Subject: Barista robot for our coffee stations

Hello,

We build coffee stations for malls and railway halls, and want a barista robot to work in them: a human-like figure from the waist up, with two arms, gripping hands, a lit head and an apron. We expect to need 60 a year. People should enjoy watching it, so no cables may show along the arms.

The figure stands in a round 600 mm hole in our worktop. It rests on the cabinet's frame, 40 mm below the worktop's upper face, where four M10 bolts come up on a 260 by 330 mm pattern. Once it stands there, our fitters reach its foot only from inside the cabinet. Its head may stand 750 mm above the worktop, and the whole may weigh 60 kg.

The hands carry cups and a milk jug, 75 mm across where held (the cups 90 mm at the rim) and up to 0.7 kg full, and must pour. Each arm should reach 650 mm from shoulder to tool flange, lift 5 kg there, turn its joints at 150 degrees a second and return to a taught spot within 0.5 mm. We also own tools for ISO 9409-1-50-4-M6, so please use that flange.

The cabinet gives 24 V, 800 W in all, half to each arm, with an RS-485 bus. When the supply is cut, no arm may drop. Milk and coffee get splashed about, and the robot is wiped down daily. A worn joint should be exchangeable on site.

Building one should cost us no more than about EUR 20,000. Our own shop machines, cuts and welds metal. Around it we have the usual suppliers: foundries of every kind, moulders, sheet and plastic formers, printing bureaus, gear cutters, coaters, board assemblers and catalogue houses.

Regards,
Head of Product, coffee stations

---

**What the brief asks of an arm**

1. **Six axes an arm.** Pouring tilts a jug while the hand follows the cup, so a four-axis arm, which keeps its tool upright, loses. From J2 to J3 is 289.5 mm, from J3 to J5 351 mm and from J5 to the flange 123 mm: 764 mm stretched.

2. **The worst load is 5 kg at full stretch.** The load alone gives 5 × 9.81 × 0.764 = 37 N m at J2. With the weight of arm and gripper I estimate 78 N m at J1 and J2 and 41 N m at J3, still to be tested. A full jug at full stretch brings J2 to about 47 of its rated 50 N m, too close for an estimate: the arm's weight has to be worked out before daily work counts as within the rating.

**Twelve joints from three cartridges**

3. **Strain-wave gears.** The cup is held 198 mm past the flange, up to 945 mm from J2. A planetary gear with 3 arc minutes of play would let it wander 0.82 mm, over the 0.5 mm allowed. A 100:1 strain-wave set has next to no backlash.

4. **Three sizes.** The medium size peaks at 70 N m, too little for J1 and J2. The large one everywhere would put 94 mm barrels at the wrist, where 75 mm will do.

| Joints | Motor × 100 | Rated / peak |
|---|---|---|
| J1, J2 | 70 N m | 50 / 100 N m |
| J3, J4 | 45 N m | 32 / 70 N m |
| J5, J6 | 22 N m | 14 / 36 N m |

   The margin between motor and rating covers gear losses. At 180 degrees a second the motor turns at 3,000 rpm. A crossed-roller bearing carries the next link's tilting load.

5. **Our own cartridge round bought sets.** Twelve finished joint modules at a guessed EUR 1,000 each would take over half the cost aim. So we buy gears, frameless motors, bearings and brakes, and turn the housings, plates and shafts. One 56 mm driver board serves all sizes: 720 alike a year.

6. **A brake on the fast shaft.** A sprung pin catches a disc when power fails. The disc's hub slips at 1, 0.6 and 0.3 N m, or 100, 60 and 30 N m at the joint: above the 78 and 41 N m that hang there, and nominally no more than the gears' peaks. J1 and J2 leave no room for the hub's tolerance, which has to be checked against the gear's momentary limit.

7. **Wires through the middle.** The loom passes an 8 mm bore in J1 to J5, from driver to driver, and the tool's lead passes the same bore in J6. Three power pairs at 6.5 A a contact carry 19.5 A; 400 W at 24 V needs 16.7 A. The cores lie loose, so that they can twist.

**Hollow links with clean bands**

8. **Sand-cast A356.** Each link shape is needed 120 times a year. Carbon-fibre lay-up would be lighter but costs hours of handwork; a die-casting tool is too dear at this number. A sand core gives the curved hollow for the loom. Walls are 4 mm, with solid rings at the bored seats.

9. **Radial screws under bands.** Six countersunk screws hold each cartridge in its link. Two 1 mm aluminium half-bands cover them and come off with two small screws each, so a joint can be exchanged from outside.

**Hands for a 75 mm cup**

10. **A pinion between two racks** moves both jaws equally, 10 mm each. The pads close to 72 mm and the mouth opens to 86 mm, so a 75 mm cup enters with over 5 mm a side. The mouth is narrower than the 90 mm rim, so the hand comes in from the side, below it.

11. **Two carriages a jaw.** The motor's 1 N m over two racks at 6 mm radius gives 83 N a jaw. The cup pushes back 71 mm in front of the rack's teeth: 5.9 N m. Two carriages with centres 16 mm apart turn that into about 370 N each; a single one would take it all as tilt.

**A stiff spine inside a light skin**

12. **A steel column carries the arms; the skin takes none of their load.** Both J1 at peak put 200 N m into the stand. Over its 340 mm, a 100 × 5 square tube lets hands 1 m ahead of it move by about 0.12 mm. A 60 × 3 tube would give about 0.9 mm, over the allowance by itself. Aluminium plates on top hold the arms, each swept 10 degrees forward so that the hands meet in front.

13. **Bolts and plugs come from below.** The base plate has four M10 threads, and three sockets face down through it, two for the arms and one for the lights.

14. **Vacuum-formed ABS.** Injection tools for half-metre shells would never pay at 60 robots. Front and rear part at the sides and lean 3 degrees from the seam, so they leave the tool. The front and rear skirts are one shape from one tool. The apron is a stock item, hemmed to end 20 mm above the worktop; any longer, it would hang into spilt milk. The hem shortens the pocket from below, to 38 mm; moved up whole, it would take room from the hands.

**How the pieces are made**

- Links: cast round a core, bored at both ends, drilled, powder-coated.
- Cartridge parts, arm bases, flanges: turned and drilled; rotor shafts hardened at the seal and ground.
- Shoulder plates, gripper bodies, fingers, racks: milled; pinions hobbed.
- Bands: laser-cut, rolled, tumbled, anodised.
- Stand: laser-cut plates welded to a sawn tube, then powder-coated. Brackets: cut and bent from galvanised sheet.
- Collar, fairings, head, gripper covers: printed in PA12, with no tools to pay for. Neck and visor: tinted resin, so that light shines through.
- Worktop ring: two halves, cut from 3 mm rubber sheet.
- Bought: gears, motors, bearings, brakes, encoder discs, ball guides, gripper motors, LED strip, sockets, apron.

**From bare column to apron**

1. Build and test each cartridge on the bench. Bearings are pressed on there, so nothing is pressed inside a housing.
2. Weld and coat the stand; add shoulder plates, sockets and brackets.
3. Bolt on the arm bases, then J1 and the shoulders.
4. Fit the rear skirt and its shell, then the front ones; add fairings, collar, neck, head and apron.
5. Build each arm outward, plugging each loom in before its cartridge goes home.
6. Add the grippers; calibrate and teach.

For service, J2 to J6 come out from under their bands. J1 lies inside the fairing, so apron, fairing and shells come off first. The fairing's rear halves lap over the front shell and would lock it, so all halves are held by thin double-sided tape and peel off. The skirts pull off only sideways, and the worktop's hole leaves only 20 to 60 mm round them. So the strip behind the seam between shell and skirt is cemented to the skirts, which go on before the shells; skirts and robot stay where they are.

**Check against the brief**

- Hole of 600 mm: met, with over 10 mm all round.
- Frame 40 mm down, M10 pattern of 260 × 330 mm, access from below: met.
- Head height 750 mm: met, 674 mm.
- Mass 60 kg: met on the estimate of 52 kg.
- Reach 650 mm: met, 764 mm.
- 5 kg: missed as a steady load, met for short spells on the estimated torques. At full stretch J1, J2 and J3 are over their rated torque and under their peak, and the drivers limit the time. Question to the buyer: is a short lift enough? If not, J1 to J3 need larger, heavier and dearer gears and motors.
- Cups and jug, 75 mm and 0.7 kg: the size is met, and so is the weight at full grip: 6.9 N on two pads at 83 N needs a friction of only 0.04. Whether a paper cup bears 83 N is to be tested; the gripper board can set less. If the gear motor lets go without power, it needs a brake; that is to be tested too.
- Pouring: met, by six axes; J6 tilts the jug and turns 360 degrees either way.
- Speed 150 degrees a second: met, 180, but missed downward with 5 kg, and so far with a full jug too. Even at 150 and 650 mm out, 5 kg would sink over 0.1 m in a power cut, so the controller must let it down at no more than 0.6 m/s, which is 53 degrees a second there. The load then brings 0.9 J; over the 22 N m that J2's hub has to spare it sinks about 0.03 m. The arm's own mass adds to the swing, so what downward speed a full jug allows is to be tested; until then the jug keeps to the same cap. The buyer has to say whether this slower descent will do; if not, J1 to J3 need larger gears and brakes.
- Return within 0.5 mm: to be tested.
- ISO flange: met, four M6 on a 50 mm circle, 31.5 mm recess, 6 mm dowel.
- 24 V and RS-485: met, both run to every driver.
- 800 W: met only while the controller shares 400 W out among an arm's joints, less a few watts for the lights. One arm's motors are rated 800 W together, so they can't all run at full load and speed at once.
- No drop without power: the brakes hold an arm at rest, on the estimated loads. How far one sinks until they stop it, above all from full speed, is to be tested. At full stretch and speed 5 kg alone would bring 14 J; over the 22 N m that J2's hub has to spare that would be 0.65 rad, a drop of about 0.5 m. So the controller must cap downward speed by load and keep 5 kg within 650 mm; neither limit is in the model yet.
- No cables along the arms: met; one short lead shows between tool flange and gripper.
- Splashes and wiping: missed. The skins are smooth, and a rubber ring closes the 20 to 60 mm between skirt and worktop: its halves are cemented to the skirts and lie 20 mm on the worktop. Silicone, not in the model yet, has to close the side seams of skirts and ring. But the gaps at the turning bands and the fairings' mouths are open. Soft lips must close them, at some drag, and run on turned cuffs instead of cast ones. The gripper's cover is open in front, where milk reaches racks, pinion and ball guides; it needs a shield with wipers at the jaws. The lips' section, their drag and the cuffs' size have to be worked out; then the whole is to be tested.
- Joint exchange on site: met. For J1 the shells come off too; their lower edge lies 95 mm above the worktop, so the robot stays in it.
- EUR 20,000: not costed; quotes and shop hours have to be added up before release. Our own cartridges, the common driver, sand castings and formed shells serve it.

Hazards still open: there are no torque sensors, so a collision is told only from motor current, and how hard an arm then strikes has to be measured. Keeping people clear of the arms is missed so far. Clear screens round the arms' full reach must keep people out; their doors and serving hatch must stay locked until both arms stand still, and hold them still while open. Where the screens stand, and how their locks act on the arms' stop relay, has to be worked out with the station. The axes have software limits and no hard stops. J1's own range would let a hand swing into the torso, at front or back, so the controller keeps each arm off the torso and off the other arm. A risk assessment has to settle whether software alone may do this. The driver's read heads and plug room must be checked against their data sheets before boards are ordered.

The model below has neither the screens nor the soft lips yet. These two, the gripper's shield, the controller's limits, the tests, the risk assessment, the costing and the buyer's answers on 5 kg and on descent hold up its release.

design.py (build123d, millimetres) builds the pieces and their assembly, and ends with product, the parts list, where each made piece names the folder of its shop programs. Its other words: bodies: what moves as one, the first standing still; joins: how the copies of a body hold; joints: a tree, each at 0 in the pose drawn; couples: gears, screws, belts and cables; cables: drawn only; order: each copy with the way it comes from, and how far; show: about six seconds of the product at work; stands: false if it is held, hung or bolted down; mounted: what a wall, door or bench holds; yearly: how many are made in a year; spec: the ratings, loads, sizes and flows of such a product; drives: what moves each axis; tools: tool points with their payload. Part 1 of 3:

FILE: design.py
"""Dual-arm coffee barista robot: a fixed torso in an apron, a lit head, two six-axis arms and two parallel grippers."""

import functools
import math
from typing import NamedTuple

from build123d import *


# ---------------------------------------------------------------- arm geometry
BASE_TO_J2 = 267
UPPER_ALONG, UPPER_ACROSS = 284.5, 53.5
FORE_ALONG, FORE_ACROSS = 342.5, 77.5
WRIST_ALONG, WRIST_ACROSS = 97, 76
RANGES = [(-360, 360), (-118, 120), (-225, 11), (-360, 360), (-97, 180), (-360, 360)]
JOINT_SPEED = 180
RATIO = 100
POSES = {"left": (23, 6.5, -30, -19, 17, 40), "right": (-12, 0, -26, 15, 22, 154)}
HANDS = {"left": 1, "right": -1}
WORKTOP = 40  # the torso stands this far below the counter, on the cabinet's frame
SHOULDER_X, SHOULDER_Y, SHOULDER_Z = 53, -50, WORKTOP + 409
SHOULDER_SWEEP, SHOULDER_RISE = 10, 3


class Size(NamedTuple):
    """One size of joint cartridge. Its z runs toward the output, from 0 at the face of the output bearing."""
    name: str
    skin: float  # barrel and band
    fit: float  # housing and output flange in their links
    fit_length: float
    tail: float  # housing round the motor
    bearing: float  # crossed-roller bearing: outside, race, width, screw circle
    race: float
    bearing_width: float
    bearing_circle: float
    reducer: int  # strain-wave set: size, circular spline's outside, width, screw circle and count of screws
    spline: float
    spline_width: float
    spline_circle: float
    spline_screws: int
    cup: float  # flexspline: outside, length, boss, pilot bore, screw circle, and its screws' count, size and length
    cup_length: float
    boss: float
    pilot: float
    boss_circle: float
    boss_screws: int
    boss_screw: int
    boss_screw_length: int
    stack: float  # motor: length of the laminations, rotor's outside
    rotor: float
    link_screw: int
    rated: float  # N m at the joint
    peak: float
    slip: float  # N m at the rotor, where the brake's hub slips


LARGE = Size("Large", 94, 82, 30, 78, 70, 54, 12, 63, 20, 70, 7.5, 62, 12, 51, 26, 35, 16, 25, 8, 5, 25, 14, 42, 4, 50, 100, 1)
MEDIUM = Size("Medium", 84, 72, 30, 68, 62, 46, 10, 55, 17, 60, 6.5, 54, 12, 43, 23, 30, 13, 21, 6, 5, 20, 12, 36, 4, 32, 70, 0.6)
SMALL = Size("Small", 75, 63, 36, 58, 55, 39, 10, 48, 14, 50, 6, 44, 6, 36, 21, 26, 12, 18, 6, 4, 20, 8, 30, 3, 14, 36, 0.3)
JOINT_SIZES = [LARGE, LARGE, MEDIUM, MEDIUM, SMALL, SMALL]

# Where each band starts and ends on its axis, and where the cartridge's face lies.
BANDS = [(111, 155), (33, 77), (30, 72), (129, 171), (-17, -7), (35, 70)]
OUTPUT_FRONT = 12.5  # front of the output flange
FACES = [BANDS[k][1] - OUTPUT_FRONT for k in range(4)] + [10, BANDS[5][1]]
BAND_THICK, BAND_GAP = 1, 0.3
CAST_GAP = 1.25  # between a band and the as-cast cuff and step that turn in it
HOUSING_SCREW_Z, OUTPUT_SCREW_Z = -22, 7  # rings of radial screws
RING = [30 + 60 * k for k in range(6)]
HOUSING_RING, BEARING_RING = [a + 15 for a in RING], [a - 15 for a in RING]
WRIST_RING = RING[1:5]  # the wrist's side toward J6 has no wall for screws
BAND_SCREW = 55  # either side of a band half's middle
CLOCKS = [0, 15, 42, 180, 165, 120]  # each driver's inlet faces the lead that comes to it, and a key reaches every screw
CUFF_CLOCKS = [0, 30, -13, 0, 0, 0]  # the screws straddle the barrel next to them
BAND_CLOCKS = [0, -15, 28, 0, 125, 150]
THROAT, LEAD_IN = 3, 0.5
SLIP = 0.03  # play of a spigot in its seat, taken off the spigot

# ---------------------------------------------------------------- link skins
WALL = 4
# A row: a point on each of two rails (along the link, across it), the length over which each rail's corner is rounded, half the width, and how full the section is.
SHOULDER_ROWS = [((-112, 47), (-112, -47), 0, 0, 47, 2), ((-96, 47), (-92, -47), 7, 8, 47, 2), ((-68, 33), (-52, -46), 9, 14, 43, 2),
                 ((-47, 19), (47, -57), 7, 40, 47, 2.2), ((-47, 33), (47, 33), 0, 0, 47, 2)]
UPPER_BARREL, UPPER_BEND, UPPER_SWEEP = 108, 206, 22
UPPER_ANGLE = math.atan2(UPPER_ACROSS, UPPER_ALONG - UPPER_BEND)
UPPER_END = UPPER_BEND + math.hypot(UPPER_ACROSS, UPPER_ALONG - UPPER_BEND)
UPPER_ROWS = [((-47, 77), (47, 77), 0, 0, 47, 2), ((-47, 123), (47, 86), 26, 4, 47, 2.2), ((UPPER_BARREL + 46, 118), (UPPER_BARREL - 46, 86), 26, 8, 46, 2.2),
              ((UPPER_BARREL + 46, 46), (UPPER_BARREL - 46, -38), 8, 35, 46, 2), ((UPPER_BEND, 46), (UPPER_BEND, -37), 22, 22, 45, 2), ((UPPER_END - 51, 12), (UPPER_END - 50, -44), 3, 12, 38, 2),
              ((UPPER_END - 42, 6), (UPPER_END - 20, -71), 4, 20, 42, 2), ((UPPER_END - 42, 18), (UPPER_END + 42, -71), 3, 32, 42, 2.1), ((UPPER_END - 42, 30), (UPPER_END + 42, 30), 0, 0, 42, 2)]
ELBOW_BARREL = 83
ELBOW_SPAN, ELBOW_ANGLE = math.hypot(FORE_ACROSS, ELBOW_BARREL), math.atan2(FORE_ACROSS, ELBOW_BARREL)
ELBOW_END = ELBOW_SPAN + BANDS[3][0] - ELBOW_BARREL
ELBOW_ROWS = [((-42, 72), (42, 72), 0, 0, 42, 2), ((-42, 111), (42, 78), 23, 3, 42, 2.2), ((ELBOW_SPAN + 41, 100), (ELBOW_SPAN - 41, 75), 23, 8, 41, 2.2),
              ((ELBOW_SPAN + 41, 60), (ELBOW_SPAN - 41, 36), 3, 3, 41, 2), ((ELBOW_SPAN + 41, 42), (ELBOW_SPAN - 41, -42), 3, 33, 41.5, 2), ((ELBOW_END, 42), (ELBOW_END, -42), 0, 0, 42, 2)]
FOREARM_ROWS = [((BANDS[3][1] - FORE_ALONG, 42), (BANDS[3][1] - FORE_ALONG, -42), 0, 0, 42, 2), ((-142, 42), (-139, -42), 14, 14, 42, 2), ((-100, -44), (-89, -87), 28, 27, 34, 2.2),
                ((-37.5, -54), (37.5, -87), 8, 26, 37.5, 2.4), ((-37.5, -17), (37.5, -17), 0, 0, 37.5, 2)]
WRIST_ROWS = [((-37.5, -6.5), (37.5, -6.5), 0, 0, 37.5, 2), ((-37.5, 57), (37.5, 0), 20, 3, 37.5, 2.2), ((56, 37), (56, -5), 8, 6, 32, 2.2), ((78, 27), (78, -5), 0, 0, 26, 2)]
WRIST_BACK, WRIST_ROUND, DRAFT = 38, 22, 1
WRIST_CAP, WRIST_BUTTON, WRIST_CAP_X, WRIST_CAP_THICK, WRIST_BUTTON_HIGH = 40, 26, -6, 1.2, 0.8

BASE_FLANGE, BASE_FLANGE_THICK, BASE_CIRCLE, BASE_PILOT = 126, 10, 110, 90
BASE_BOLTS = [72 * k for k in range(5)]

# ---------------------------------------------------------------- inside every cartridge
SHAFT_BORE, SHAFT_TIP, SHAFT_END, SHAFT_FLAT, JOURNAL, ROTOR_SEAT, SHAFT_COLLAR = 11.5, 14, 16, 7.3, 17, 20, 23
BALL_OUTSIDE, BALL_WIDTH, HUB, SEAL_OUTSIDE, SEAL_WIDTH = 26, 5, 31, 23, 3  # 6803-2RS bearings, and the lip seal
WAVE_OUTSIDE, WAVE_BORE, WAVE_STRIP, WAVE_GAP, WAVE_PRESS = 25.6, 22.4, 0.4, 1.2, 0.15  # the wave spring that takes up the rotor's end play
RACE_PLAY = 0.06
BOND, PILOT_PLAY, PILOT_LENGTH = 0.02, 0.02, 2.7  # play of the bonded front bearing; play and length of the spigot in the flexspline
SEAL_PRESS = 0.2  # of the lip seal's rubber, on the diameter
TUBE, TUBE_BORE, TUBE_BEARING, TUBE_FRONT = 10, 8, 19, 10.5  # a 6800-2RS: its seals keep the reducer's grease out of the rotor shaft, and so off the code disc
PLATE_THICK, REAR_THICK, REAR_LIP, END_TURNS, BOSS_THICK, PILOT_DEPTH = 5, 7, 1.3, 3.5, 3, 1.5
CORD, CORD_GROOVE, CORD_DEPTH = 1, 1.4, 0.8
BRAKE, BRAKE_THICK, PILLAR = 50, 8.5, 7
DISC_FRONT, DISC_BACK, DISC_GAP, DISC_HUB = -1.5, -3, 0.5, 8.9  # the brake disc's faces, its running gap either side, and the length of its hub
# The rotor's ring is a reflective code disc with no magnet in it; the joint's is a nonius magnet disc of 32 and 31 pole pairs. Depths count from the rotor shaft's shoulder.
MOTOR_RING, MOTOR_WEB, MOTOR_RING_DEEP, MOTOR_TRACK = 37, 2.3, 4.1, 33.6
JOINT_RING, JOINT_RING_THICK, RING_DEEP, TUBE_DEEP, JOINT_TRACK = 29, 2, 5.3, 5.1, 22.5
BOARD, BOARD_HOLE, BOARD_THICK, BOARD_CIRCLE = 56, 10, 1.6, 43
BOARD_SCREWS, REAR_SCREWS = [30, 150, 270], [60, 180, 290]  # the rear plate goes on one way only
BUSH_BORE, BUSH_LIP = 7.4, 1
# Angles from here on are seen on the driver's back.
BRIDGE, BRIDGE_PITCH, PHASE_OUT = 210, 8.5, 21.2  # the three half bridges, and the sockets for the motor's pins
PHASE_POST, PHASE_PIN, PHASE_SOCKET = 3, 2, 2.7
BRAKE_PINS, BRAKE_PIN_CIRCLE, BRAKE_PIN, BRAKE_SOCKET = [163, 171], 45, 1, 1.8
INLET, INLET_OUT, OUTLETS, OUTLET_OUT, SIGNAL_OUTLET, SIGNAL_OUT = 90, 20.5, [297, 330, 3], 22.3, 30, 14
PLUG_MOUTH, PLUG_HIGH = 4, 1.2  # from a socket's middle to where the cores leave its plug, and their height over the board
CORE, SIGNAL_CORE, LOOM = 1.3, 1, 1.9  # thickness of a power pair and of the signal cores, and their distance from the loom's middle
LOOP, LOOP_LOW, LOOP_HIGH = 15, 6.8, 11  # the service loop behind a driver: half its width, and its two levels

# ---------------------------------------------------------------- tool flange and gripper; z runs from the flange toward the finger tips
FLANGE_FRONT = WRIST_ALONG - FACES[5]
ISO_CIRCLE, ISO_RECESS, ISO_DOWEL, ISO_BOLTS = 50, 31.5, 6, [45, 135, 225, 315]  # ISO 9409-1-50-4-M6
TOOL_SOCKET, TOOL_SOCKET_Z = 8, 16
DOWEL_LENGTH = 16  # it is shut in between the tool flange and the gripper's foot
DOWEL_SLOT = (7, ISO_DOWEL + 0.02)  # radial: the spigot centres the adapter, and the dowel only sets its angle
ADAPTER_THICK, FOOT, FOOT_THICK, FOOT_PILOT, FOOT_CIRCLE, FOOT_BOLTS = 10, 72, 8, 30, 61, [75, 255]  # a key passes beside the tool lead to the foot's screws
BODY, BODY_BACK, BODY_FRONT, BODY_BOLTS = 42, ADAPTER_THICK + FOOT_THICK, 118, 15
POCKET_WIDE, POCKET_BACK, POCKET_FRONT, POCKET_FLOOR, POCKET_ROUND = 32, 28, 113, -17, 4.5
COVER, COVER_FRONT, COVER_EDGE, COVER_SCREWS = 47, 130, 3, (80, 100)
GROOVE, GROOVE_DEEP, GROOVE_ENDS = 1.2, 0.6, [(12, BODY_BACK), (6, 112)]  # two on each face of the cover, closing in toward the fingers
GEAR_MOTOR, GEAR_MOTOR_LENGTH, MOTOR_PILOT, MOTOR_CIRCLE, MOTOR_SHAFT = 22, 45, 8, 17, 4
GRIP_BOARD, GRIP_BOARD_Z, GRIP_BOARD_SCREWS, GRIP_PILLAR, GRIP_LEAD, GRIP_LEAD_Z, GROMMET = (28, 24), 55, [(-10.5, -8.5), (10.5, 8.5)], 3, 3, 34, 6
MOTOR_PLUG, MOTOR_LEAD_Y = 8, 7  # from the board's middle to the motor's plug, and where its lead leaves the motor
GUIDE_Y, RAIL_LENGTH, RAIL_SCREWS, GUIDE_HIGH, CARRIAGE = 14, 42, (-15, 0, 15), 6, 16  # size 5 ball guides
CARRIAGES = (-CARRIAGE / 2, CARRIAGE / 2)  # two a jaw carry the finger's leverage
MODULE, PINION_TEETH, BACKLASH, RACK_TEETH = 0.5, 24, 0.05, 10
PITCH_RADIUS = MODULE * PINION_TEETH / 2
JAW_TRAVEL, JAW_BACK, JAW_FRONT, JAW_PAD, JAW_TAIL, JAW_NOSE, JAW_TOP = 10, BODY_FRONT + GUIDE_HIGH, 130, 1, -12, 24, 20.8
GRIP_TURN = math.floor(10 * math.degrees(JAW_TRAVEL / 2 / PITCH_RADIUS)) / 10
STOP_PLAY, STOP_WIDE, STOP_HIGH, STOP_NOTCH, STOP_SILL = 0.1, 15, 8, 6, 1.5  # the racks' end stops on the body, notched for the set screw's key
STOP_X = JAW_TRAVEL / 2 + STOP_PLAY - JAW_TAIL
REBATE_TOP, REBATE_DEEP, REBATE_ROUND = 9, 2.5, 1.5  # under a rack's nose
RAIL_HIGH, RAIL_SINK, RAIL_SINK_DEEP, RAIL_SCREW, CARRIAGE_THREAD = 3.6, 3.6, 0.8, 6, 1.5  # as on MGN5 guides
FINGER_SCREWS, FINGER_SCREW_Y = (12.5, 19.9), 11.2
ROOT_INNER, ROOT_HIGH, ROOT_BACK, ROOT_END, ROOT_FRONT = 6, 31, JAW_FRONT + JAW_PAD, 146, 162
FINGER_HIGH, FINGER_THICK, FINGER_TIP, FINGER_FILLET = 13, 5, 214, 3.5
CUP_Z, CUP_RADIUS, PAD_THICK = 198, 40, 1.5
CUP_PLAY = 1  # the middle of a pad's arc lies this far out at mid-stroke: the pads close to 72, and open to a mouth of 86
CUP_HELD = 75  # a 90 cup, where the fingers hold it

# ---------------------------------------------------------------- stand
STAND_PLATE, STAND_THICK, STAND_BOLTS, STAND_WAY = (320, 400), 10, (130, 165), (150, 46)
COLUMN, COLUMN_WALL, COLUMN_Y, COLUMN_TOP, COLUMN_WAY, COLUMN_WAY_Z = 100, 5, -40, 350, 25, 100
GUSSET, GUSSET_THICK = (90, 60), 6
CAP, CAP_THICK, CAP_BOLTS, CAP_WAY = (190, 150), 10, (80, 58), 50
SADDLE_THICK = 15
SADDLE_Z = COLUMN_TOP + CAP_THICK
CHEEK_Z, CHEEK_TOP, CHEEK_WIDE, CHEEK_THICK, CHEEK_CORNER, CHEEK_WAY, CHEEK_BOLTS = SADDLE_Z + SADDLE_THICK, 522, 130, 19, 24, 60, (40, 25)
CROWN, CROWN_THICK = (120, 115), 10
CROWN_TOP = CHEEK_TOP + CROWN_THICK
SHEET, BRACKET_WIDE, BRACKET_SCREWS, BRACKET_FOOT = 3, 60, 18, 165
SKIRT_SCREW, LOW_SCREW, HIGH_SCREW, HIGH_FOOT = 50, 156, 335, 290
SKIRT_SCREWS, SHELL_SCREWS = [SKIRT_SCREW], [LOW_SCREW, HIGH_SCREW]
SIDE_WIDE, SIDE_FOOT = 50, 142  # the brackets behind both side seams
# The sockets face down through the base plate and the anchor bolts come from below, so the robot is bolted down and plugged in from inside the cabinet.
PANEL, PANEL_Y, PANEL_SCREWS, PANEL_SOCKETS, PANEL_SOCKET = (190, 66), 90, (85, 22), (-45, 0, 45), 20
PANEL_PINS = STAND_THICK + 16

# ---------------------------------------------------------------- torso, collar and head
# A row: height, half the width, depth to the front, depth to the back, fullness.
TORSO_ROWS = [(-20, 270, 247, 247, 2.7), (87, 263, 237, 237, 2.7), (260, 217, 214, 216, 2.85), (450, 156, 141, 160, 3.2), (562, 133, 118, 128, 3.1), (670, 115, 98, 98, 3.1)]
SHELL, SEAM, SHELL_DRAFT = 3, 0.6, 3  # front and back part at the sides, so that each can be drawn over a tool
SKIRT_BOTTOM, SKIRT_TOP, SHELL_TOP = 2, 134, 562  # the seam under the collar is level
LAP, LAP_GAP, SEAM_STRIP_TOP = 10, 0.2, 390  # the strips behind the seams
WORKTOP_RING, WORKTOP_RING_THICK = 640, 3  # it lies 20 on the worktop, round the hole of 600
NOTCH, NOTCH_ROUND = [(200, 413), (154, 402), (124, 437), (115, 467), (121, 495), (136, 509), (200, 509)], 15  # the opening for an arm, seen from the front
FAIRING_MOUTH, FAIRING_WALL = 177, 3
RIM_LAND = 1  # a printed wall that runs out at a slant ends this thick
# Along J1: its place, the centre's shift forward and up, half the depth, half the height, and how far its back is raised.
FAIRING_ROWS = [(40, -42, 8, 100, 104, 20), (100, -23, 6, 79, 82, 13), (150, -6, 2, 59, 61, 4), (FAIRING_MOUTH, 0, 0, 52, 52, 0)]
COLLAR_FRONT, COLLAR_SLOPE, COLLAR_RIM, COLLAR_LIP, TRIM_HIGH, TRIM_THICK, STEM, STEM_FLARE = (-114, 578), 0.32, 9, 6, 17, 3, 26, 22
LEDGE_OUT, LEDGE_UP = 0.3, 0.6  # the ledge in the collar's dish, as shares of the way from its floor to its rim
NECK_Y, NECK_SEAT, NECK_TOP, NECK_FOOT, NECK_WAIST, NECK_FLARE = -14, 586, 640, 112, 84, 126
GASKET, GASKET_GAP = 3, 2  # the foam under the neck, free and squeezed
POST, POST_FOOT, POST_BORE, POST_CIRCLE, POST_SCREWS = 32, 40, 10, 21, [90, 210, 330]
LIGHT_BOARD, LIGHT_HOLE, LIGHT_CIRCLE, LIGHT_SCREWS, LIGHT_LEAD, LIGHT_WAY, LIGHT_WAY_Y = 78, 36, 48, [0, 180], 1.5, 6, 33
LIGHT_PLUG_Y, LIGHT_PLUG_Z, LIGHT_ARCH = 24, NECK_SEAT + 9, NECK_SEAT + 18  # the lead comes up through the board and arches over into its plug
HEAD_Y, HEAD_WALL = -39, 3
# A ring of the head: height at its middle, slope toward the back, half the width, half the depth, shift of its middle.
HEAD_RINGS = [(651, 0.25, 107, 95, 0), (656, 0.24, 111, 99, 0), (684, 0.14, 111, 99, 0), (711, 0.06, 72, 48, 0)]
HEAD_FULL = 3.2
HEAD_LIP, HEAD_SCREWS = 7, 25
HEAD_WELL = 132  # the well over the neck stays inside the tray's lip
VISOR_Z, VISOR_SLOPE, VISOR_HIGH, VISOR_HALF = 666, 0.11, 11, 99  # as wide as the resin printer allows
VISOR_BACK = HEAD_Y - 65  # inside the head both tips of the visor end square

# ---------------------------------------------------------------- apron
CLOTH, CLOTH_GAP = 1, 0.4
APRON_EDGE = [(108, 452), (119, 398), (147, 318), (194, 228), (238, 166), (249, 110), (252, 60)]  # half its outline, seen from the front; it ends 20 above the worktop
POCKET, PEN_POCKET = (178, 60, 98), (59, 128, 130)  # half the width, bottom and top; from x to x, and top
STITCH, STITCH_DEEP = 1.5, 0.4
BIB_EYE, SIDE_EYE, EYELET, STUD_SHANK = (92, 431), (229, 149), 10, 3
STUDS = [(66, 124), (121, 122), (168, 89), (-168, 89)]
STRAP, STRAP_THICK, TAB_LENGTH, TAB_THICK, TAB_STUDS, HOOK_WIRE = 20, 1.5, 52, 2, (19, 39), 2.5
TAB_START, TAB_END, TAB_FACING = (114, -127, 467), (134, -107, 511), (0.2, -0.91, 0.36)
STRAP_OVER = [(0.62, 93, 2), (0.8, 96, 1), (1, 96, 1), (1.2, 92, 1.5)]  # over the fairing: quarters round it, place along J1, lift
STRAP_ROUND = [(0.16, 545, 3), (0.32, 538, 0.4), (0.48, 526, 0.1), (0.64, 508, 0.1), (0.8, 484, 0.2), (1, 452, 0.1), (1.2, 420, 0.2), (1.38, 392, 0.1), (1.55, 366, 0.1), (1.72, 344, 0.1),
               (1.88, 325, 0.3), (2.02, 300, 1), (2.11, 262, 1.5), (2.17, 222, 1.7), (2.21, 190, 1.5), (2.24, 163, 1.4)]  # across the back: quarters round the torso, height and lift


# ================================================================ shared features
SIDE = Vector(0, 1, 0)


def rail(points, reaches, inset):
    """The four control points of the arc at each corner of a rail that is moved inward by inset."""
    spots = [Vector(*p) for p in points]
    ways = [(b - a).normalized() for a, b in zip(spots, spots[1:])]
    corners = []
    for spot, reach, before, after in zip(spots, reaches, [ways[0], *ways], [*ways, ways[-1]]):
        half = math.atan2(before.cross(after).Z, before.dot(after)) / 2
        middle = (before + after).normalized()
        spot = spot + Vector(-middle.Y, middle.X) * (inset / math.cos(half))
        reach = max(reach - inset * math.tan(half), 2) if reach else 0
        slack = reach * (1 - 4 / 3 * math.cos(half) / (1 + math.cos(half)))
        corners.append([spot - before * reach, spot - before * slack, spot + after * slack, spot + after * reach])
    return corners


def quarters(centre, high, wide, n, turned=0.0):
    """The twelve control points of a section: four arcs of fullness n, where 2 is a circle and 6 nearly a square."""
    handle = (8 * 2 ** (-1 / n) - 4) / 3
    spokes = [high * math.cos(turned + k * math.pi / 2) + wide * math.sin(turned + k * math.pi / 2) for k in range(5)]
    return [centre + p for u, v in zip(spokes, spokes[1:]) for p in (u, u + v * handle, v + u * handle)]


def four_sided(ends):
    """The twelve control points of a section with four straight sides."""
    return [a + (b - a) * f for a, b in zip(ends, ends[1:] + ends[:1]) for f in (0, 1 / 3, 2 / 3)]


def skinned(spans):
    """A solid through spans of four control sections each, closed flat at both ends."""
    arcs = [[(3 * q + i) % 12 for i in range(4)] for q in range(4)]
    sides = [Face.make_bezier_surface([[tuple(ring[i]) for i in arc] for ring in span]) for span in spans for arc in arcs]
    ends = [Face(Wire([Edge.make_bezier(*(ring[i] for i in arc)) for arc in arcs])) for ring in (spans[0][0], spans[-1][-1])]
    return Solid(Shell(sides + ends)).fix()


def flowing(rows, course, wall=0.0):
    """A link lofted through sections that fan round its corners. course lays the rails out in plan; with wall it is the room inside."""
    rails = [rail([r[k] for r in rows], [r[k + 2] for r in rows], wall * way) for k, way in ((0, -1), (1, 1))]
    for corners in rails:
        for end, step in ((0, 1), (-1, -1)):
            way = (corners[end + step][1] - corners[end][1]).normalized()
            corners[end] = [corners[end][1] + way * (step * lag) for lag in ((0, 0, -1, 0) if step > 0 else (0, 1, 0, 0))]

    def ring(p, q, k):
        middle, way, turned = course((p.X + q.X) / 2, k)
        return quarters(middle + SIDE * ((p.Y + q.Y) / 2), way * ((p.X - q.X) / 2) + SIDE * ((p.Y - q.Y) / 2), way.cross(SIDE) * (rows[k][4] - wall), rows[k][5], turned)

    bends = [[ring(p, q, k) for p, q in zip(a, b)] for k, (a, b) in enumerate(zip(*rails))]
    spans = []
    for before, after in zip(bends, bends[1:]):
        runs = [(b - a).length for a, b in zip(before[3], after[0])]
        handles = []
        for end, inner in ((before[3], before[2]), (after[0], after[1])):
            reach = min(run / 2.5 / (e - i).length for run, e, i in zip(runs, end, inner))
            handles.append([e + (e - i) * reach for e, i in zip(end, inner)])
        spans += [before, [before[3], *handles, after[0]]]
    return skinned(spans[1:])


def straight(way):
    return lambda along, row: (Vector(way) * along, Vector(way), 0)


def upper_course(along, row):
    """Straight from J2, then swept toward J3."""
    first, second = Vector(0, 0, 1), Vector(math.sin(UPPER_ANGLE), 0, math.cos(UPPER_ANGLE))
    f = min(max((along - UPPER_BEND + UPPER_SWEEP) / (2 * UPPER_SWEEP), 0), 1)
    way = (first * (1 - f) + second * f).normalized()
    swept = first * (UPPER_BEND - UPPER_SWEEP * (1 - f) ** 2) + second * (UPPER_SWEEP * f * f)
    return swept + way * (along - UPPER_BEND - UPPER_SWEEP * (2 * f - 1)), way, 0


def elbow_course(along, row):
    """From J3 to the barrel, then along J4."""
    bridge, down = Vector(FORE_ACROSS, 0, -ELBOW_BARREL).normalized(), Vector(0, 0, -1)
    return (bridge * along, bridge, 0) if row <= 3 else (bridge * ELBOW_SPAN + down * (along - ELBOW_SPAN), down, ELBOW_ANGLE)


def section(points):
    """A half section (radius, z) to revolve about z."""
    return Plane.XZ * Face(Wire.make_polygon(points))


def steps(start, *stages):
    """One side of a turned section from z = start: each stage is (diameter, z where it ends)."""
    points = []
    for d, end in stages:
        points += [(d / 2, start), (d / 2, end)]
        start = end
    return points


def broken(points, *corners, by=LEAD_IN):
    """The outline with the numbered corners chamfered."""
    out = []
    for k, p in enumerate(points):
        if k in [c % len(points) for c in corners]:
            for q in (points[k - 1], points[(k + 1) % len(points)]):
                f = by / math.dist(p, q)
                out.append((p[0] + (q[0] - p[0]) * f, p[1] + (q[1] - p[1]) * f))
        else:
            out.append(p)
    return out


CLEARANCE = {2: 2.4, 2.5: 2.9, 3: 3.4, 4: 4.5, 5: 5.5, 6: 6.6, 8: 9, 10: 11}
PITCH = {2: 0.4, 2.5: 0.45, 3: 0.5, 4: 0.7, 5: 0.8, 6: 1, 8: 1.25, 10: 1.5}
SUNK = 0.3  # countersunk heads lie this far under a curved face


class Bore(NamedTuple):
    """A drilled hole: its mouth, the way in, diameter and depth; tapped so deep, countersunk so wide, reamed, or flat at the bottom."""
    at: Vector
    way: Vector
    d: float
    depth: float
    tapped: float = 0
    sink: float = 0
    reamed: bool = False
    flat: bool = False


def polar(circle, angles, z=0.0):
    return [Vector(circle / 2, 0, z).rotate(Axis.Z, a) for a in angles]


def evenly(count):
    return [360 * k / count for k in range(count)]


def axial(circle, angles, z, way, *sizes, **more):
    return [Bore(p, Vector(0, 0, way), *sizes, **more) for p in polar(circle, angles, z)]


def radial(outside, angles, z, *sizes, **more):
    return [Bore(p, -Vector(p.X, p.Y).normalized(), *sizes, **more) for p in polar(outside, angles, z)]


def moved(place, bores):
    return [b._replace(at=spot_of(place, b.at), way=way_of(place, b.way)) for b in bores]


def sink_for(d, under=0.0):
    return round(2.24 * d + 2 * under + 0.05, 1)


def blind(d, engaged):
    """Sizes of a blind tapped hole for a screw that goes so far in."""
    tapped = round(engaged + 1.5 * PITCH[d] + 0.15, 1)
    return d, round(tapped + 1.5 * PITCH[d] + 0.15, 1), tapped


def through(d, thick):
    """Sizes of a tapped hole right through."""
    return d, thick + 1, thick + 1


def drill(bores, lip=-0.3):
    """The solids to subtract from a piece for its holes. A thread stands at its major diameter, with the tap drill running on below it; a countersink's cone begins lip under the mouth."""
    tools = []
    for b in bores:
        core = (b.d - PITCH[b.d] if b.tapped else b.d) / 2
        mouth = [(b.sink / 2 - lip, -1), (b.sink / 2 - lip, lip), (b.d / 2, (b.sink - b.d) / 2)] if b.sink else [(b.d / 2, -1)]
        thread = [(b.d / 2, b.tapped), (core, b.tapped)] if 0 < b.tapped < b.depth else []
        last = core if thread else b.d / 2
        outline = [(0, -1), *mouth, *thread, (last, b.depth), (0, b.depth + (0 if b.flat else 0.6 * core))]
        tools.append(Plane(b.at, z_dir=b.way) * Solid.revolve(section(outline), 360, Axis.Z))
    return tools


def turned(outline, bores=()):
    """A piece revolved about z from its half section, then drilled."""
    with BuildPart() as piece:
        revolve(section(outline), Axis.Z)
        if bores:
            add(drill(bores), mode=Mode.SUBTRACT)
    return piece.part


def sleeve(bore, outside, z0, z1):
    return [(bore / 2, z0), (outside / 2, z0), (outside / 2, z1), (bore / 2, z1)]


def way_of(place, direction):
    return (place * Pos(direction)).position - place.position


def spot_of(place, point):
    return (place * Pos(point)).position


# ================================================================ links
def axis_frame(origin, z, x=(1, 0, 0)):
    return Plane(origin, x_dir=x, z_dir=z).location


# Each cartridge's frame in the link that holds it, and in the link that it turns.
SEATS = [axis_frame((0, 0, FACES[0]), (0, 0, 1)), axis_frame((0, FACES[1], 0), (0, 1, 0)), axis_frame((UPPER_ACROSS, FACES[2], UPPER_ALONG), (0, 1, 0)),
        axis_frame((FORE_ACROSS, 0, -FACES[3]), (0, 0, -1)), axis_frame((0, FACES[4], 0), (0, 1, 0)), axis_frame((WRIST_ACROSS, 0, -FACES[5]), (0, 0, -1))]
HELD = [seat * Rot(0, 0, clock) for seat, clock in zip(SEATS, CLOCKS)]
TURNED = [axis_frame((0, 0, FACES[0] - BASE_TO_J2), (0, 0, 1)), axis_frame((0, FACES[1], 0), (0, 1, 0)), axis_frame((0, FACES[2], 0), (0, 1, 0)),
          axis_frame((0, 0, FORE_ALONG - FACES[3]), (0, 0, -1)), axis_frame((0, FACES[4], 0), (0, 1, 0)), axis_frame((0, 0, WRIST_ALONG - FACES[5]), (0, 0, -1))]


def band_span(j):
    return tuple(v - FACES[j] for v in BANDS[j])


def socket_mouth(j):
    """The end of the link that holds cartridge j."""
    return min(band_span(j)[1] - 0.5, 0)


def band_screw_z(j):
    return HOUSING_SCREW_Z if j == 4 else -7


def band_screws(j):
    return [BAND_CLOCKS[j] + half + side * BAND_SCREW for half in (0, 180) for side in (-1, 1)]


def socket_collar(j):
    s = JOINT_SIZES[j]
    return section(broken([(0, band_span(j)[0]), *steps(band_span(j)[0], (s.skin - 2 * BAND_THICK, socket_mouth(j))), (0, socket_mouth(j))], 2))


def socket_bore(j):
    s, mouth = JOINT_SIZES[j], socket_mouth(j)
    return section([(0, mouth), (s.fit / 2 + LEAD_IN, mouth), *steps(mouth - LEAD_IN, (s.fit, -s.fit_length), (s.tail + 1, -s.fit_length - THROAT - 1)), (0, -s.fit_length - THROAT - 1)])


def socket_holes(j):
    s = JOINT_SIZES[j]
    outside, wall = s.skin - 2 * BAND_THICK, (s.skin - s.fit) / 2
    return (radial(outside, HOUSING_RING, HOUSING_SCREW_Z, CLEARANCE[s.link_screw], wall, sink=sink_for(s.link_screw, SUNK))
            + radial(outside, band_screws(j), band_screw_z(j), 2.5, wall + 1, tapped=wall + 1))


def cuff_mouth(j):
    """The end of the link that cartridge j turns."""
    return band_span(j)[1] + 0.5 if j == 4 else 1


def cuff_outside(j):
    return JOINT_SIZES[j].skin - (0 if j == 4 else 2 * (BAND_THICK + CAST_GAP))


def cuff_collar(j):
    return section([(0, cuff_mouth(j)), *steps(cuff_mouth(j), (cuff_outside(j), OUTPUT_FRONT)), (0, OUTPUT_FRONT)])


def cuff_bore(j):
    s, mouth = JOINT_SIZES[j], cuff_mouth(j)
    skirt = [(s.fit + 1, 1)] if j == 4 else []
    first = s.fit + len(skirt)
    return section([(0, mouth), (first / 2 + LEAD_IN, mouth), *steps(mouth + LEAD_IN, *skirt, (s.fit, OUTPUT_FRONT), (s.fit - 3, OUTPUT_FRONT + THROAT + 1)), (0, OUTPUT_FRONT + THROAT + 1)])


def cuff_holes(j):
    s = JOINT_SIZES[j]
    return radial(cuff_outside(j), [a + CUFF_CLOCKS[j] for a in (WRIST_RING if j == 4 else RING)], OUTPUT_SCREW_Z, CLEARANCE[s.link_screw], (cuff_outside(j) - s.fit) / 2 + 1, sink=sink_for(s.link_screw, SUNK))


def link_holes(k):
    """The radial holes of link k, which lies between cartridges k - 1 and k."""
    return moved(TURNED[k - 1], cuff_holes(k - 1)) + moved(HELD[k], socket_holes(k))


def turn_about(place, profile, mode=Mode.ADD):
    return dict(profiles=place * profile, axis=Axis(place), mode=mode)


LINKS = {1: (SHOULDER_ROWS, straight((0, 0, 1))), 2: (UPPER_ROWS, upper_course), 3: (ELBOW_ROWS, elbow_course), 4: (FOREARM_ROWS, straight((0, 0, -1))), 5: (WRIST_ROWS, straight((1, 0, 0)))}


def wrist_barrel(wall=0.0):
    """Half section of the barrel round J6, drafted both ways from the wrist's middle plane."""
    slope, mouth = math.tan(math.radians(DRAFT)), -BANDS[5][0]
    r, back, rounded = SMALL.skin / 2 - wall, WRIST_BACK - wall, WRIST_ROUND - wall
    widest, end = r - mouth * slope, (FACES[5] - SMALL.fit_length - THROAT) * -1 if wall else mouth
    with BuildSketch(Plane.XZ) as half:
        Polygon((0, end), (r, end), (widest, 0), (widest - back * slope, back), (0, back), align=None)
        fillet(half.vertices().group_by(Axis.Y)[-1].sort_by(Axis.X)[-1], rounded)
    return half.sketch


def seat_ring(s, mouth, back, slope=1):
    """The solid ring at a link's end; its back runs out into the wall on a slope."""
    inner, outer = s.fit / 2 - 1, s.skin / 2 - 1.5
    return section([(0, mouth), (outer, mouth), (outer, back + math.copysign(slope * (outer - inner), back - mouth)), *[(inner, back)] * slope, (0, back)])


@functools.cache
def link_skin(k, wall=0.0):
    """The smooth outside of link k, or with wall the room inside it."""
    with BuildPart() as skin:
        add(flowing(*LINKS[k], wall))
        if k == 5:
            revolve(**turn_about(Pos(WRIST_ACROSS, 0, 0), wrist_barrel(wall)))
        if wall:  # solid rings stay for both seats
            revolve(**turn_about(TURNED[k - 1], seat_ring(JOINT_SIZES[k - 1], cuff_mouth(k - 1) - 2, OUTPUT_FRONT + THROAT, slope=k < 5), Mode.SUBTRACT))  # in the wrist the lead crosses the ring
            if k < 5:
                revolve(**turn_about(HELD[k], seat_ring(JOINT_SIZES[k], 1, -JOINT_SIZES[k].fit_length - THROAT), Mode.SUBTRACT))
    return skin.part


def link(k):
    with BuildPart() as casting:
        add(link_skin(k))
        if k < 5:
            revolve(**turn_about(TURNED[k - 1], cuff_collar(k - 1)))
        revolve(**turn_about(HELD[k], socket_collar(k)))
        add(link_skin(k, WALL), mode=Mode.SUBTRACT)
        revolve(**turn_about(TURNED[k - 1], cuff_bore(k - 1), Mode.SUBTRACT))
        revolve(**turn_about(HELD[k], socket_bore(k), Mode.SUBTRACT))
        add(drill(link_holes(k)), mode=Mode.SUBTRACT)
    return casting.part


def make_shoulder():
    return link(1)


def make_upper_arm():
    return link(2)


def make_elbow():
    return link(3)


def make_forearm():
    return link(4)


def make_wrist():
    return link(5)


def make_wrist_cap():
    """The round cap on the wrist's crown, with its raised middle."""
    with BuildPart() as cap:
        for d, high in ((WRIST_CAP, WRIST_CAP_THICK), (WRIST_BUTTON, WRIST_CAP_THICK + WRIST_BUTTON_HIGH)):
            with BuildPart():
                with BuildSketch(Plane.XZ.offset(-25)):
                    with Locations((WRIST_CAP_X, 0)):
                        Circle(d / 2)
                extrude(amount=-40)
                add(flowing(*LINKS[5], -LAP_GAP - high), mode=Mode.INTERSECT)
        add(flowing(*LINKS[5], -LAP_GAP), mode=Mode.SUBTRACT)
    return cap.part


def arm_base_outline():
    s, top = LARGE, FACES[0]
    outside = [(BASE_PILOT / 2 - SLIP, -2), (BASE_PILOT / 2 - SLIP, 0), *steps(0, (BASE_FLANGE, BASE_FLANGE_THICK), (s.skin, BANDS[0][0]), (s.skin - 2 * BAND_THICK, top))]
    inside = steps(top, (s.fit, top - s.fit_length), (s.tail + 2, -2))
    return broken(outside + inside, 0, 3, 7, 8, 11)


def arm_base_holes():
    return axial(BASE_CIRCLE, BASE_BOLTS, BASE_FLANGE_THICK, -1, CLEARANCE[5], BASE_FLANGE_THICK + 1) + moved(HELD[0], socket_holes(0))


def make_arm_base():
    return turned(arm_base_outline(), arm_base_holes())


def band_radius(j):
    return JOINT_SIZES[j].skin / 2 - BAND_THICK


def band_edges(j):
    return band_span(j)[0] + BAND_GAP, band_span(j)[1] - (CAST_GAP if j < 4 else BAND_GAP)


BAND_ARC = 179


def band(j):
    """Half of the satin band that hides a joint's screws."""
    with BuildPart() as half:
        revolve(Rot(0, 0, -BAND_ARC / 2) * section(sleeve(2 * band_radius(j), JOINT_SIZES[j].skin, *band_edges(j))), Axis.Z, BAND_ARC)
        add(drill(radial(JOINT_SIZES[j].skin, (-BAND_SCREW, BAND_SCREW), band_screw_z(j), CLEARANCE[2.5], 2)), mode=Mode.SUBTRACT)
    return half.part


def make_large_band():
    return band(0)


def make_medium_band():
    return band(2)


def make_wrist_band():
    return band(4)


def make_tool_band():
    return band(5)


# ================================================================ joint cartridges
class Stack(NamedTuple):
    """Where the faces of a cartridge lie, from the output bearing back to the driver."""
    boss: float
    spline: float
    plate: float
    bearing: float
    stator: float
    rotor_end: float
    rear: float
    end: float
    brake: float
    rings: float
    board: float


def stack(s):
    plate = -s.bearing_width - s.cup_length
    stator = plate - PLATE_THICK - 7.5
    rear = stator - s.stack - END_TURNS - 0.7
    brake = rear - REAR_THICK - REAR_LIP
    return Stack(-s.bearing_width, plate + s.spline_width, plate, plate - 4.5, stator, stator - s.stack, rear, rear - REAR_THICK, brake, brake - BRAKE_THICK - 0.5, brake - BRAKE_THICK - PILLAR)


HEAD = {2: (3.8, 2), 2.5: (4.5, 2.5), 3: (5.5, 3), 4: (7, 4), 5: (8.5, 5), 6: (10, 6), 8: (13, 8)}
RADIAL_SCREW, BEARING_SCREW, BEARING_SINK, SPLINE_SCREW, REAR_SCREW, BOARD_SCREW = 12, 16, 3.2, 20, 8, 25


# The sockets that take the motor's and the brake's pins, on the driver.
PHASE_SPOTS = [Vector(PHASE_OUT, k * BRIDGE_PITCH).rotate(Axis.Z, BRIDGE) for k in (-1, 0, 1)]
BRAKE_SPOTS = polar(BRAKE_PIN_CIRCLE, BRAKE_PINS)


def under_driver(spots, z):
    """Places on the driver, in the cartridge's frame."""
    return [Vector(-p.X, p.Y, z) for p in spots]


def post_ways(z, thick):
    return [Bore(p, Vector(0, 0, 1), CLEARANCE[PHASE_POST], thick + 1) for p in under_driver(PHASE_SPOTS, z)]


def housing_outline(s):
    z = stack(s)
    outside = steps(z.end, (s.tail, -s.fit_length), (s.fit - SLIP, 0))
    inside = steps(0, (s.bearing, z.boss), (s.race, z.spline), (s.spline, z.stator), (s.spline + 2, z.end))
    return broken(outside + inside, 2, 3, 4, 9, 11, by=0.4)


def housing_holes(s):
    z = stack(s)
    return (axial(s.bearing_circle, BEARING_RING, z.boss, -1, *blind(3, BEARING_SCREW - s.bearing_width + BEARING_SINK))
            + axial(s.spline_circle, evenly(s.spline_screws), z.spline, 1, *blind(3, SPLINE_SCREW - PLATE_THICK - s.spline_width))
            + radial(s.fit, HOUSING_RING, HOUSING_SCREW_Z, *blind(s.link_screw, RADIAL_SCREW + SUNK - (s.skin - s.fit) / 2 + BAND_THICK))
            + radial(s.tail, REAR_SCREWS, z.rear - 3, CLEARANCE[3], 4, sink=sink_for(3, 0.1)))


def bearing_plate_outline(s):
    z = stack(s)
    middle, d = z.plate - PLATE_THICK / 2, s.spline - SLIP
    outside = steps(z.bearing - BALL_WIDTH, (HUB, z.plate - PLATE_THICK), (d, middle - CORD_GROOVE / 2), (s.spline - 2 * CORD_DEPTH, middle + CORD_GROOVE / 2), (d, z.plate))
    inside = steps(z.plate, (SEAL_OUTSIDE, z.plate - SEAL_WIDTH), (SEAL_OUTSIDE - 1, z.bearing), (BALL_OUTSIDE + BOND, z.bearing - BALL_WIDTH))
    return broken(outside + inside, 7, 8, 13, by=0.3)


def bearing_plate_holes(s):
    return axial(s.spline_circle, evenly(s.spline_screws), stack(s).plate, -1, CLEARANCE[3], PLATE_THICK + 1)


def rear_plate_outline(s):
    z = stack(s)
    front = z.rotor_end - 1
    outside = steps(z.brake, (s.tail, z.end), (s.spline + 2 - SLIP, z.rear), (HUB, front))
    inside = steps(front, (BALL_OUTSIDE, front - BALL_WIDTH - WAVE_GAP), (SEAL_OUTSIDE - 1, z.brake))
    return broken(outside + inside, 3, 6, by=0.3)


def rear_plate_holes(s):
    z, thick = stack(s), REAR_THICK + REAR_LIP
    return (axial(BOARD_CIRCLE, BOARD_SCREWS, z.brake, 1, *through(3, thick)) + post_ways(z.brake, thick)
            + radial(s.spline + 2, REAR_SCREWS, z.rear - 3, *blind(3, REAR_SCREW + 0.1 - (s.tail - s.spline - 2) / 2)))


def flange_back(s):
    """Two spigots, turned in one setting: the long one centres the flexspline, the short one sits in the output bearing."""
    return steps(-s.bearing_width - PILOT_LENGTH, (s.pilot - PILOT_PLAY, -PILOT_DEPTH), (s.race - 8 - PILOT_PLAY, 1))


def output_outline(s):
    outside = flange_back(s) + steps(1, (s.fit - SLIP, OUTPUT_FRONT))
    inside = steps(OUTPUT_FRONT, (s.fit - 24, TUBE_FRONT), (TUBE, outside[0][1]))
    return broken(outside + inside, 0, 2, 4, 5, 6, by=0.4)


def boss_holes(s):
    """For screws of class 12.9, whose grip carries 1.4 times the peak torque or more."""
    return axial(s.boss_circle, evenly(s.boss_screws), TUBE_FRONT, -1, *through(s.boss_screw, TUBE_FRONT + PILOT_DEPTH))


def output_holes(s):
    return boss_holes(s) + radial(s.fit, RING, OUTPUT_SCREW_Z, *blind(s.link_screw, RADIAL_SCREW + SUNK - (cuff_outside(JOINT_SIZES.index(s)) - s.fit) / 2))


def shaft_outline(s, stock=0.0):
    """stock: what is left on the journals for grinding."""
    z = stack(s)
    journal, end = JOURNAL + 0.01 + stock, SHAFT_END - SLIP
    outside = steps(z.rings - MOTOR_WEB, (SHAFT_TIP - SLIP, z.rings), (end, z.brake), (journal, z.rotor_end - 1), (ROTOR_SEAT - 0.05, z.stator), (SHAFT_COLLAR, z.stator + 2),
                    (ROTOR_SEAT - 0.4, z.bearing - BALL_WIDTH), (journal, z.plate + 0.5), (end, z.plate + 6))
    return broken(outside + steps(z.plate + 6, (SHAFT_BORE, z.rings - MOTOR_WEB)), 0, 4, 6, 13, 15, by=0.3)


def shaft_flats(s):
    """The flats that drive the wave generator and the brake disc."""
    z = stack(s)
    return [(z.plate + 0.5, z.plate + 6), (z.rings, z.brake)]


def shaft(s):
    with BuildPart() as piece:
        revolve(section(shaft_outline(s)), Axis.Z)
        for z0, z1 in shaft_flats(s):
            with Locations((SHAFT_FLAT, 0, z0)):
                Box(2, SHAFT_END, z1 - z0, align=(Align.MIN, Align.CENTER, Align.MIN), mode=Mode.SUBTRACT)
    return piece.part


def tube_outline(s, stock=0.0):
    """stock: what is left on the outside for grinding."""
    return broken(broken(sleeve(TUBE_BORE, TUBE - SLIP + stock, stack(s).rings - TUBE_DEEP, TUBE_FRONT), 0, 3, by=0.3), 2, 3, by=0.3 + stock / 2)


def tool_flange_outline():
    s = SMALL
    outside = flange_back(s) + steps(1, (s.skin, FLANGE_FRONT))
    inside = steps(FLANGE_FRONT, (ISO_RECESS, FLANGE_FRONT - 6), (ISO_RECESS - 2, TUBE_FRONT), (TUBE, outside[0][1]))
    return broken(outside + inside, 0, 2, 4, 5, 6, by=0.4)


def tool_flange_holes():
    return (boss_holes(SMALL) + axial(ISO_CIRCLE, ISO_BOLTS, FLANGE_FRONT, -1, *blind(6, 8)) + axial(ISO_CIRCLE, [0], FLANGE_FRONT, -1, ISO_DOWEL, 7, reamed=True)
            + radial(SMALL.skin, [270], TOOL_SOCKET_Z, TOOL_SOCKET, (SMALL.skin - ISO_RECESS) / 2 + 3))


def make_tool_flange():
    return turned(tool_flange_outline(), tool_flange_holes())


def make_large_housing():
    return turned(housing_outline(LARGE), housing_holes(LARGE))


def make_large_bearing_plate():
    return turned(bearing_plate_outline(LARGE), bearing_plate_holes(LARGE))


def make_large_rear_plate():
    return turned(rear_plate_outline(LARGE), rear_plate_holes(LARGE))


def make_large_output_flange():
    return turned(output_outline(LARGE), output_holes(LARGE))


def make_large_rotor_shaft():
    return shaft(LARGE)


def make_large_wire_tube():
    return turned(tube_outline(LARGE))


def make_medium_housing():
    return turned(housing_outline(MEDIUM), housing_holes(MEDIUM))


def make_medium_bearing_plate():
    return turned(bearing_plate_outline(MEDIUM), bearing_plate_holes(MEDIUM))


def make_medium_rear_plate():
    return turned(rear_plate_outline(MEDIUM), rear_plate_holes(MEDIUM))


def make_medium_output_flange():
    return turned(output_outline(MEDIUM), output_holes(MEDIUM))


def make_medium_rotor_shaft():
    return shaft(MEDIUM)


def make_medium_wire_tube():
    return turned(tube_outline(MEDIUM))


def make_small_housing():
    return turned(housing_outline(SMALL), housing_holes(SMALL))


def make_small_bearing_plate():
    return turned(bearing_plate_outline(SMALL), bearing_plate_holes(SMALL))


def make_small_rear_plate():
    return turned(rear_plate_outline(SMALL), rear_plate_holes(SMALL))


def make_small_output_flange():
    return turned(output_outline(SMALL), output_holes(SMALL))


def make_small_rotor_shaft():
    return shaft(SMALL)


def make_small_wire_tube():
    return turned(tube_outline(SMALL))

def make_driver_board():
    with BuildPart() as board:
        with BuildSketch():
            Circle(BOARD / 2)
            Circle(BOARD_HOLE / 2, mode=Mode.SUBTRACT)
            with Locations(polar(BOARD_CIRCLE, [180 - a for a in BOARD_SCREWS])):
                Circle(1.6, mode=Mode.SUBTRACT)
            with Locations(PHASE_SPOTS):
                Circle(PHASE_SOCKET / 2, mode=Mode.SUBTRACT)
            with Locations(BRAKE_SPOTS):
                Circle(BRAKE_SOCKET / 2, mode=Mode.SUBTRACT)
        extrude(amount=BOARD_THICK)
    return board.part


# ---------------------------------------------------------------- bought parts of a cartridge
def race_line(d, z0, z1, wide):
    middle = (z0 + z1) / 2
    return [(d / 2, z0), (d / 2, middle - wide / 2), (d / 2 + 0.3 * wide, middle), (d / 2, middle + wide / 2), (d / 2, z1)]


def ball_ring(seat, race):
    """One ring of a ball bearing, between its seat and the race."""
    return turned([*race_line(race, 0, BALL_WIDTH, 2), (seat / 2, BALL_WIDTH), (seat / 2, 0)])


def roller_outer(s):
    sinks = axial(s.bearing_circle, BEARING_RING, 0, -1, 5.8, BEARING_SINK, flat=True)
    return turned([*race_line(s.race - 1 + RACE_PLAY, -s.bearing_width, 0, 4), (s.bearing / 2 - SLIP / 2, 0), (s.bearing / 2 - SLIP / 2, -s.bearing_width)], axial(s.bearing_circle, BEARING_RING, 0, -1, CLEARANCE[3], s.bearing_width) + sinks)


def roller_inner(s):
    outline = [*race_line(s.race - 1, -s.bearing_width, 0, 4), *steps(0, (s.race - 8, -PILOT_DEPTH), (s.pilot + 0.4, -s.bearing_width))]
    return turned(outline, axial(s.boss_circle, evenly(s.boss_screws), 0, -1, CLEARANCE[s.boss_screw], s.bearing_width))


def flexspline(s):
    z = stack(s)
    floor = z.boss - BOSS_THICK
    outline = steps(z.boss, (s.boss, floor + 0.8), (s.cup, z.spline), (s.cup + 0.8, z.plate + 0.5)) + steps(z.plate + 0.5, (s.cup - 1.2, floor), (s.pilot, z.boss))
    return turned(outline, axial(s.boss_circle, evenly(s.boss_screws), z.boss, -1, CLEARANCE[s.boss_screw], BOSS_THICK))


def circular_spline(s):
    z = stack(s)
    return turned(sleeve(s.cup + 0.9, s.spline - SLIP, z.plate, z.spline), axial(s.spline_circle, evenly(s.spline_screws), z.spline, -1, CLEARANCE[3], s.spline_width))


def flatted(outline, z0, z1):
    """A hub whose bore has the flat of the rotor shaft."""
    with BuildPart() as piece:
        revolve(section(outline), Axis.Z)
        with Locations((SHAFT_FLAT + 0.02, 0, z0)):
            Box(1.2, 8, z1 - z0, align=(Align.MIN, Align.CENTER, Align.MIN))
    return piece.part


def wave_generator(s):
    back = stack(s).plate + 0.5
    return flatted(steps(back, (s.cup - 1.3, back + 6), (TUBE_BEARING + 5, back + 11)) + steps(back + 11, (TUBE_BEARING - 0.02, back + 6), (SHAFT_END, back)), back, back + 5.5)


def stator(s):
    """Its three phases end on insulated posts, which pass the rear plate and the brake; the driver is pushed on to their pins."""
    z = stack(s)
    coils, bore, tip = s.spline - 1, max(s.rotor + 3, HUB + 2), z.board - BOARD_THICK
    outside = steps(z.rotor_end - END_TURNS, (coils, z.rotor_end), (s.spline + 2 - 0.05, z.stator), (coils, z.stator + END_TURNS))
    post = turned(broken([(0, tip), *steps(tip, (PHASE_PIN, z.board + 3), (PHASE_POST, z.rotor_end - END_TURNS)), (0, z.rotor_end - END_TURNS)], 1, 3, by=0.3))
    with BuildPart() as winding:
        revolve(section(outside + steps(z.stator + END_TURNS, (bore, z.stator), (s.rotor + 1, z.rotor_end), (bore, z.rotor_end - END_TURNS))), Axis.Z)
        with Locations(under_driver(PHASE_SPOTS, 0)):
            add(post)
    return winding.part


def rotor(s):
    return turned(sleeve(ROTOR_SEAT, s.rotor, stack(s).rotor_end, stack(s).stator))


def wave_spring():
    """Three waves in an open ring; z = 0 is the floor of its seat."""
    angles, rings = range(0, 331, 30), []
    for a in angles:
        low = (WAVE_GAP + WAVE_PRESS - WAVE_STRIP) * (1 - math.cos(math.radians(3 * a))) / 2
        rings.append(four_sided([Vector(r, 0, z).rotate(Axis.Z, a) for r, z in sleeve(WAVE_BORE, WAVE_OUTSIDE, low, low + WAVE_STRIP)]))
    with BuildPart() as spring:
        add(skinned(smooth(rings, angles)))
    return spring.part


def shaft_seal():
    lip, rim = JOURNAL / 2 - SEAL_PRESS, (SEAL_OUTSIDE + SEAL_PRESS) / 2
    return turned([(lip, -2), (10.3, -SEAL_WIDTH), (rim, -SEAL_WIDTH), (rim, 0), (10.3, 0), (10.3, -1.6), (lip, -1.4)])


def brake_body():
    """A spring drives its pin into the disc, and a solenoid draws it out; the coil ends on two pins for the driver. z = 0 is its face on the rear plate."""
    outline = [(10.5, 0), (BRAKE / 2, 0), (BRAKE / 2, -BRAKE_THICK), (10.5, -BRAKE_THICK), *sleeve(21, 37, DISC_BACK - DISC_GAP, DISC_FRONT + DISC_GAP)]
    with BuildPart() as brake:
        revolve(section(outline), Axis.Z)
        add(drill(axial(BOARD_CIRCLE, BOARD_SCREWS, 0, -1, CLEARANCE[3], BRAKE_THICK) + post_ways(-BRAKE_THICK, BRAKE_THICK)), mode=Mode.SUBTRACT)
        with Locations(under_driver(BRAKE_SPOTS, -BRAKE_THICK)):
            Cylinder(BRAKE_PIN / 2, PILLAR + BOARD_THICK, align=(Align.CENTER, Align.CENTER, Align.MAX))
    return brake.part


def brake_disc():
    """The disc rides on a friction hub, which slips before the reducer sees more than its peak torque. The hub is shut in between the shaft's shoulder and the rotor's encoder ring."""
    return flatted(steps(-DISC_HUB, (20, DISC_BACK), (36, DISC_FRONT), (20, 0)) + steps(0, (SHAFT_END, -DISC_HUB)), -DISC_HUB, 0)


def motor_ring():
    """Its rim carries the code track, 1.5 from the driver's optical read head."""
    return turned(steps(0, (MOTOR_RING, -MOTOR_RING_DEEP)) + steps(-MOTOR_RING_DEEP, (JOINT_RING + 1, -MOTOR_WEB), (SHAFT_TIP, 0)))


def joint_ring():
    """Its face runs 0.3 from the driver's magnetic read head, and its back 1 from the rotor's ring. It is bonded under a gauge that stands on the driver's pillars."""
    return turned(sleeve(TUBE, JOINT_RING, -RING_DEEP, JOINT_RING_THICK - RING_DEEP))


def lead_bush():
    """It sits in the driver, z = 0 on the board's front. It is narrower than the wire tube, so the cores bend over its lip and keep off the turning steel."""
    top = BOARD_THICK + BUSH_LIP
    outside = [(BOARD_HOLE / 2 - 0.3, -0.8), (BOARD_HOLE / 2 + 0.4, 0), *steps(0, (BOARD_HOLE, BOARD_THICK), (BOARD_HOLE + 2.5, top))]
    return turned(broken(outside + steps(top, (BUSH_BORE, -0.8)), 6, by=0.8))


def o_ring(s):
    with BuildPart() as ring:
        Torus(s.spline / 2 - CORD_DEPTH / 2, CORD / 2)
    return ring.part


@functools.cache
def screw(kind, d, length):
    """A standard screw: the face that bears on the work at z = 0, the shank toward -z."""
    tip = [(0, -length), (0.4 * d, -length), (d / 2, 0.1 * d - length)]
    heads = {"ISO4762": lambda: [(d / 2, 0), (HEAD[d][0] / 2, 0), (HEAD[d][0] / 2, 0.9 * d), (HEAD[d][0] / 2 - 0.1 * d, d), (0, d)],
             "ISO10642": lambda: [(d / 2, -0.62 * d), (1.12 * d, 0), (0, 0)],
             "ISO7380": lambda: [(d / 2, 0), (0.94 * d, 0), (0.94 * d, 0.1 * d), (0.72 * d, 0.38 * d), (0.38 * d, 0.55 * d), (0, 0.55 * d)],
             "LOW": lambda: [(d / 2, 0), (0.75 * d, 0), (0.75 * d, 0.2 * d), (0.65 * d, 0.3 * d), (0, 0.3 * d)],
             "ISO4026": lambda: [(d / 2, 0), (0, 0)],
             "TAPPING": lambda: [(d / 2, 0), (0.95 * d, 0), (0.95 * d, 0.45 * d), (0.62 * d, 0.83 * d), (0, 0.83 * d)]}
    head = heads[kind]()
    with BuildPart() as piece:
        revolve(section(tip + head), Axis.Z)
        with BuildSketch(Plane.XY.offset(head[-1][1])):
            RegularPolygon(d * (0.45 if kind == "ISO4762" else 0.3), 6)
        extrude(amount=-0.4 * d, mode=Mode.SUBTRACT)
    return piece.part


# ================================================================ gripper
def adapter_outline():
    outside = steps(-3, (ISO_RECESS - SLIP, 0), (SMALL.skin, ADAPTER_THICK))
    return broken(outside + steps(ADAPTER_THICK, (FOOT_PILOT, ADAPTER_THICK - 2.5), (20, -3)), 0, 2, 3, 4)
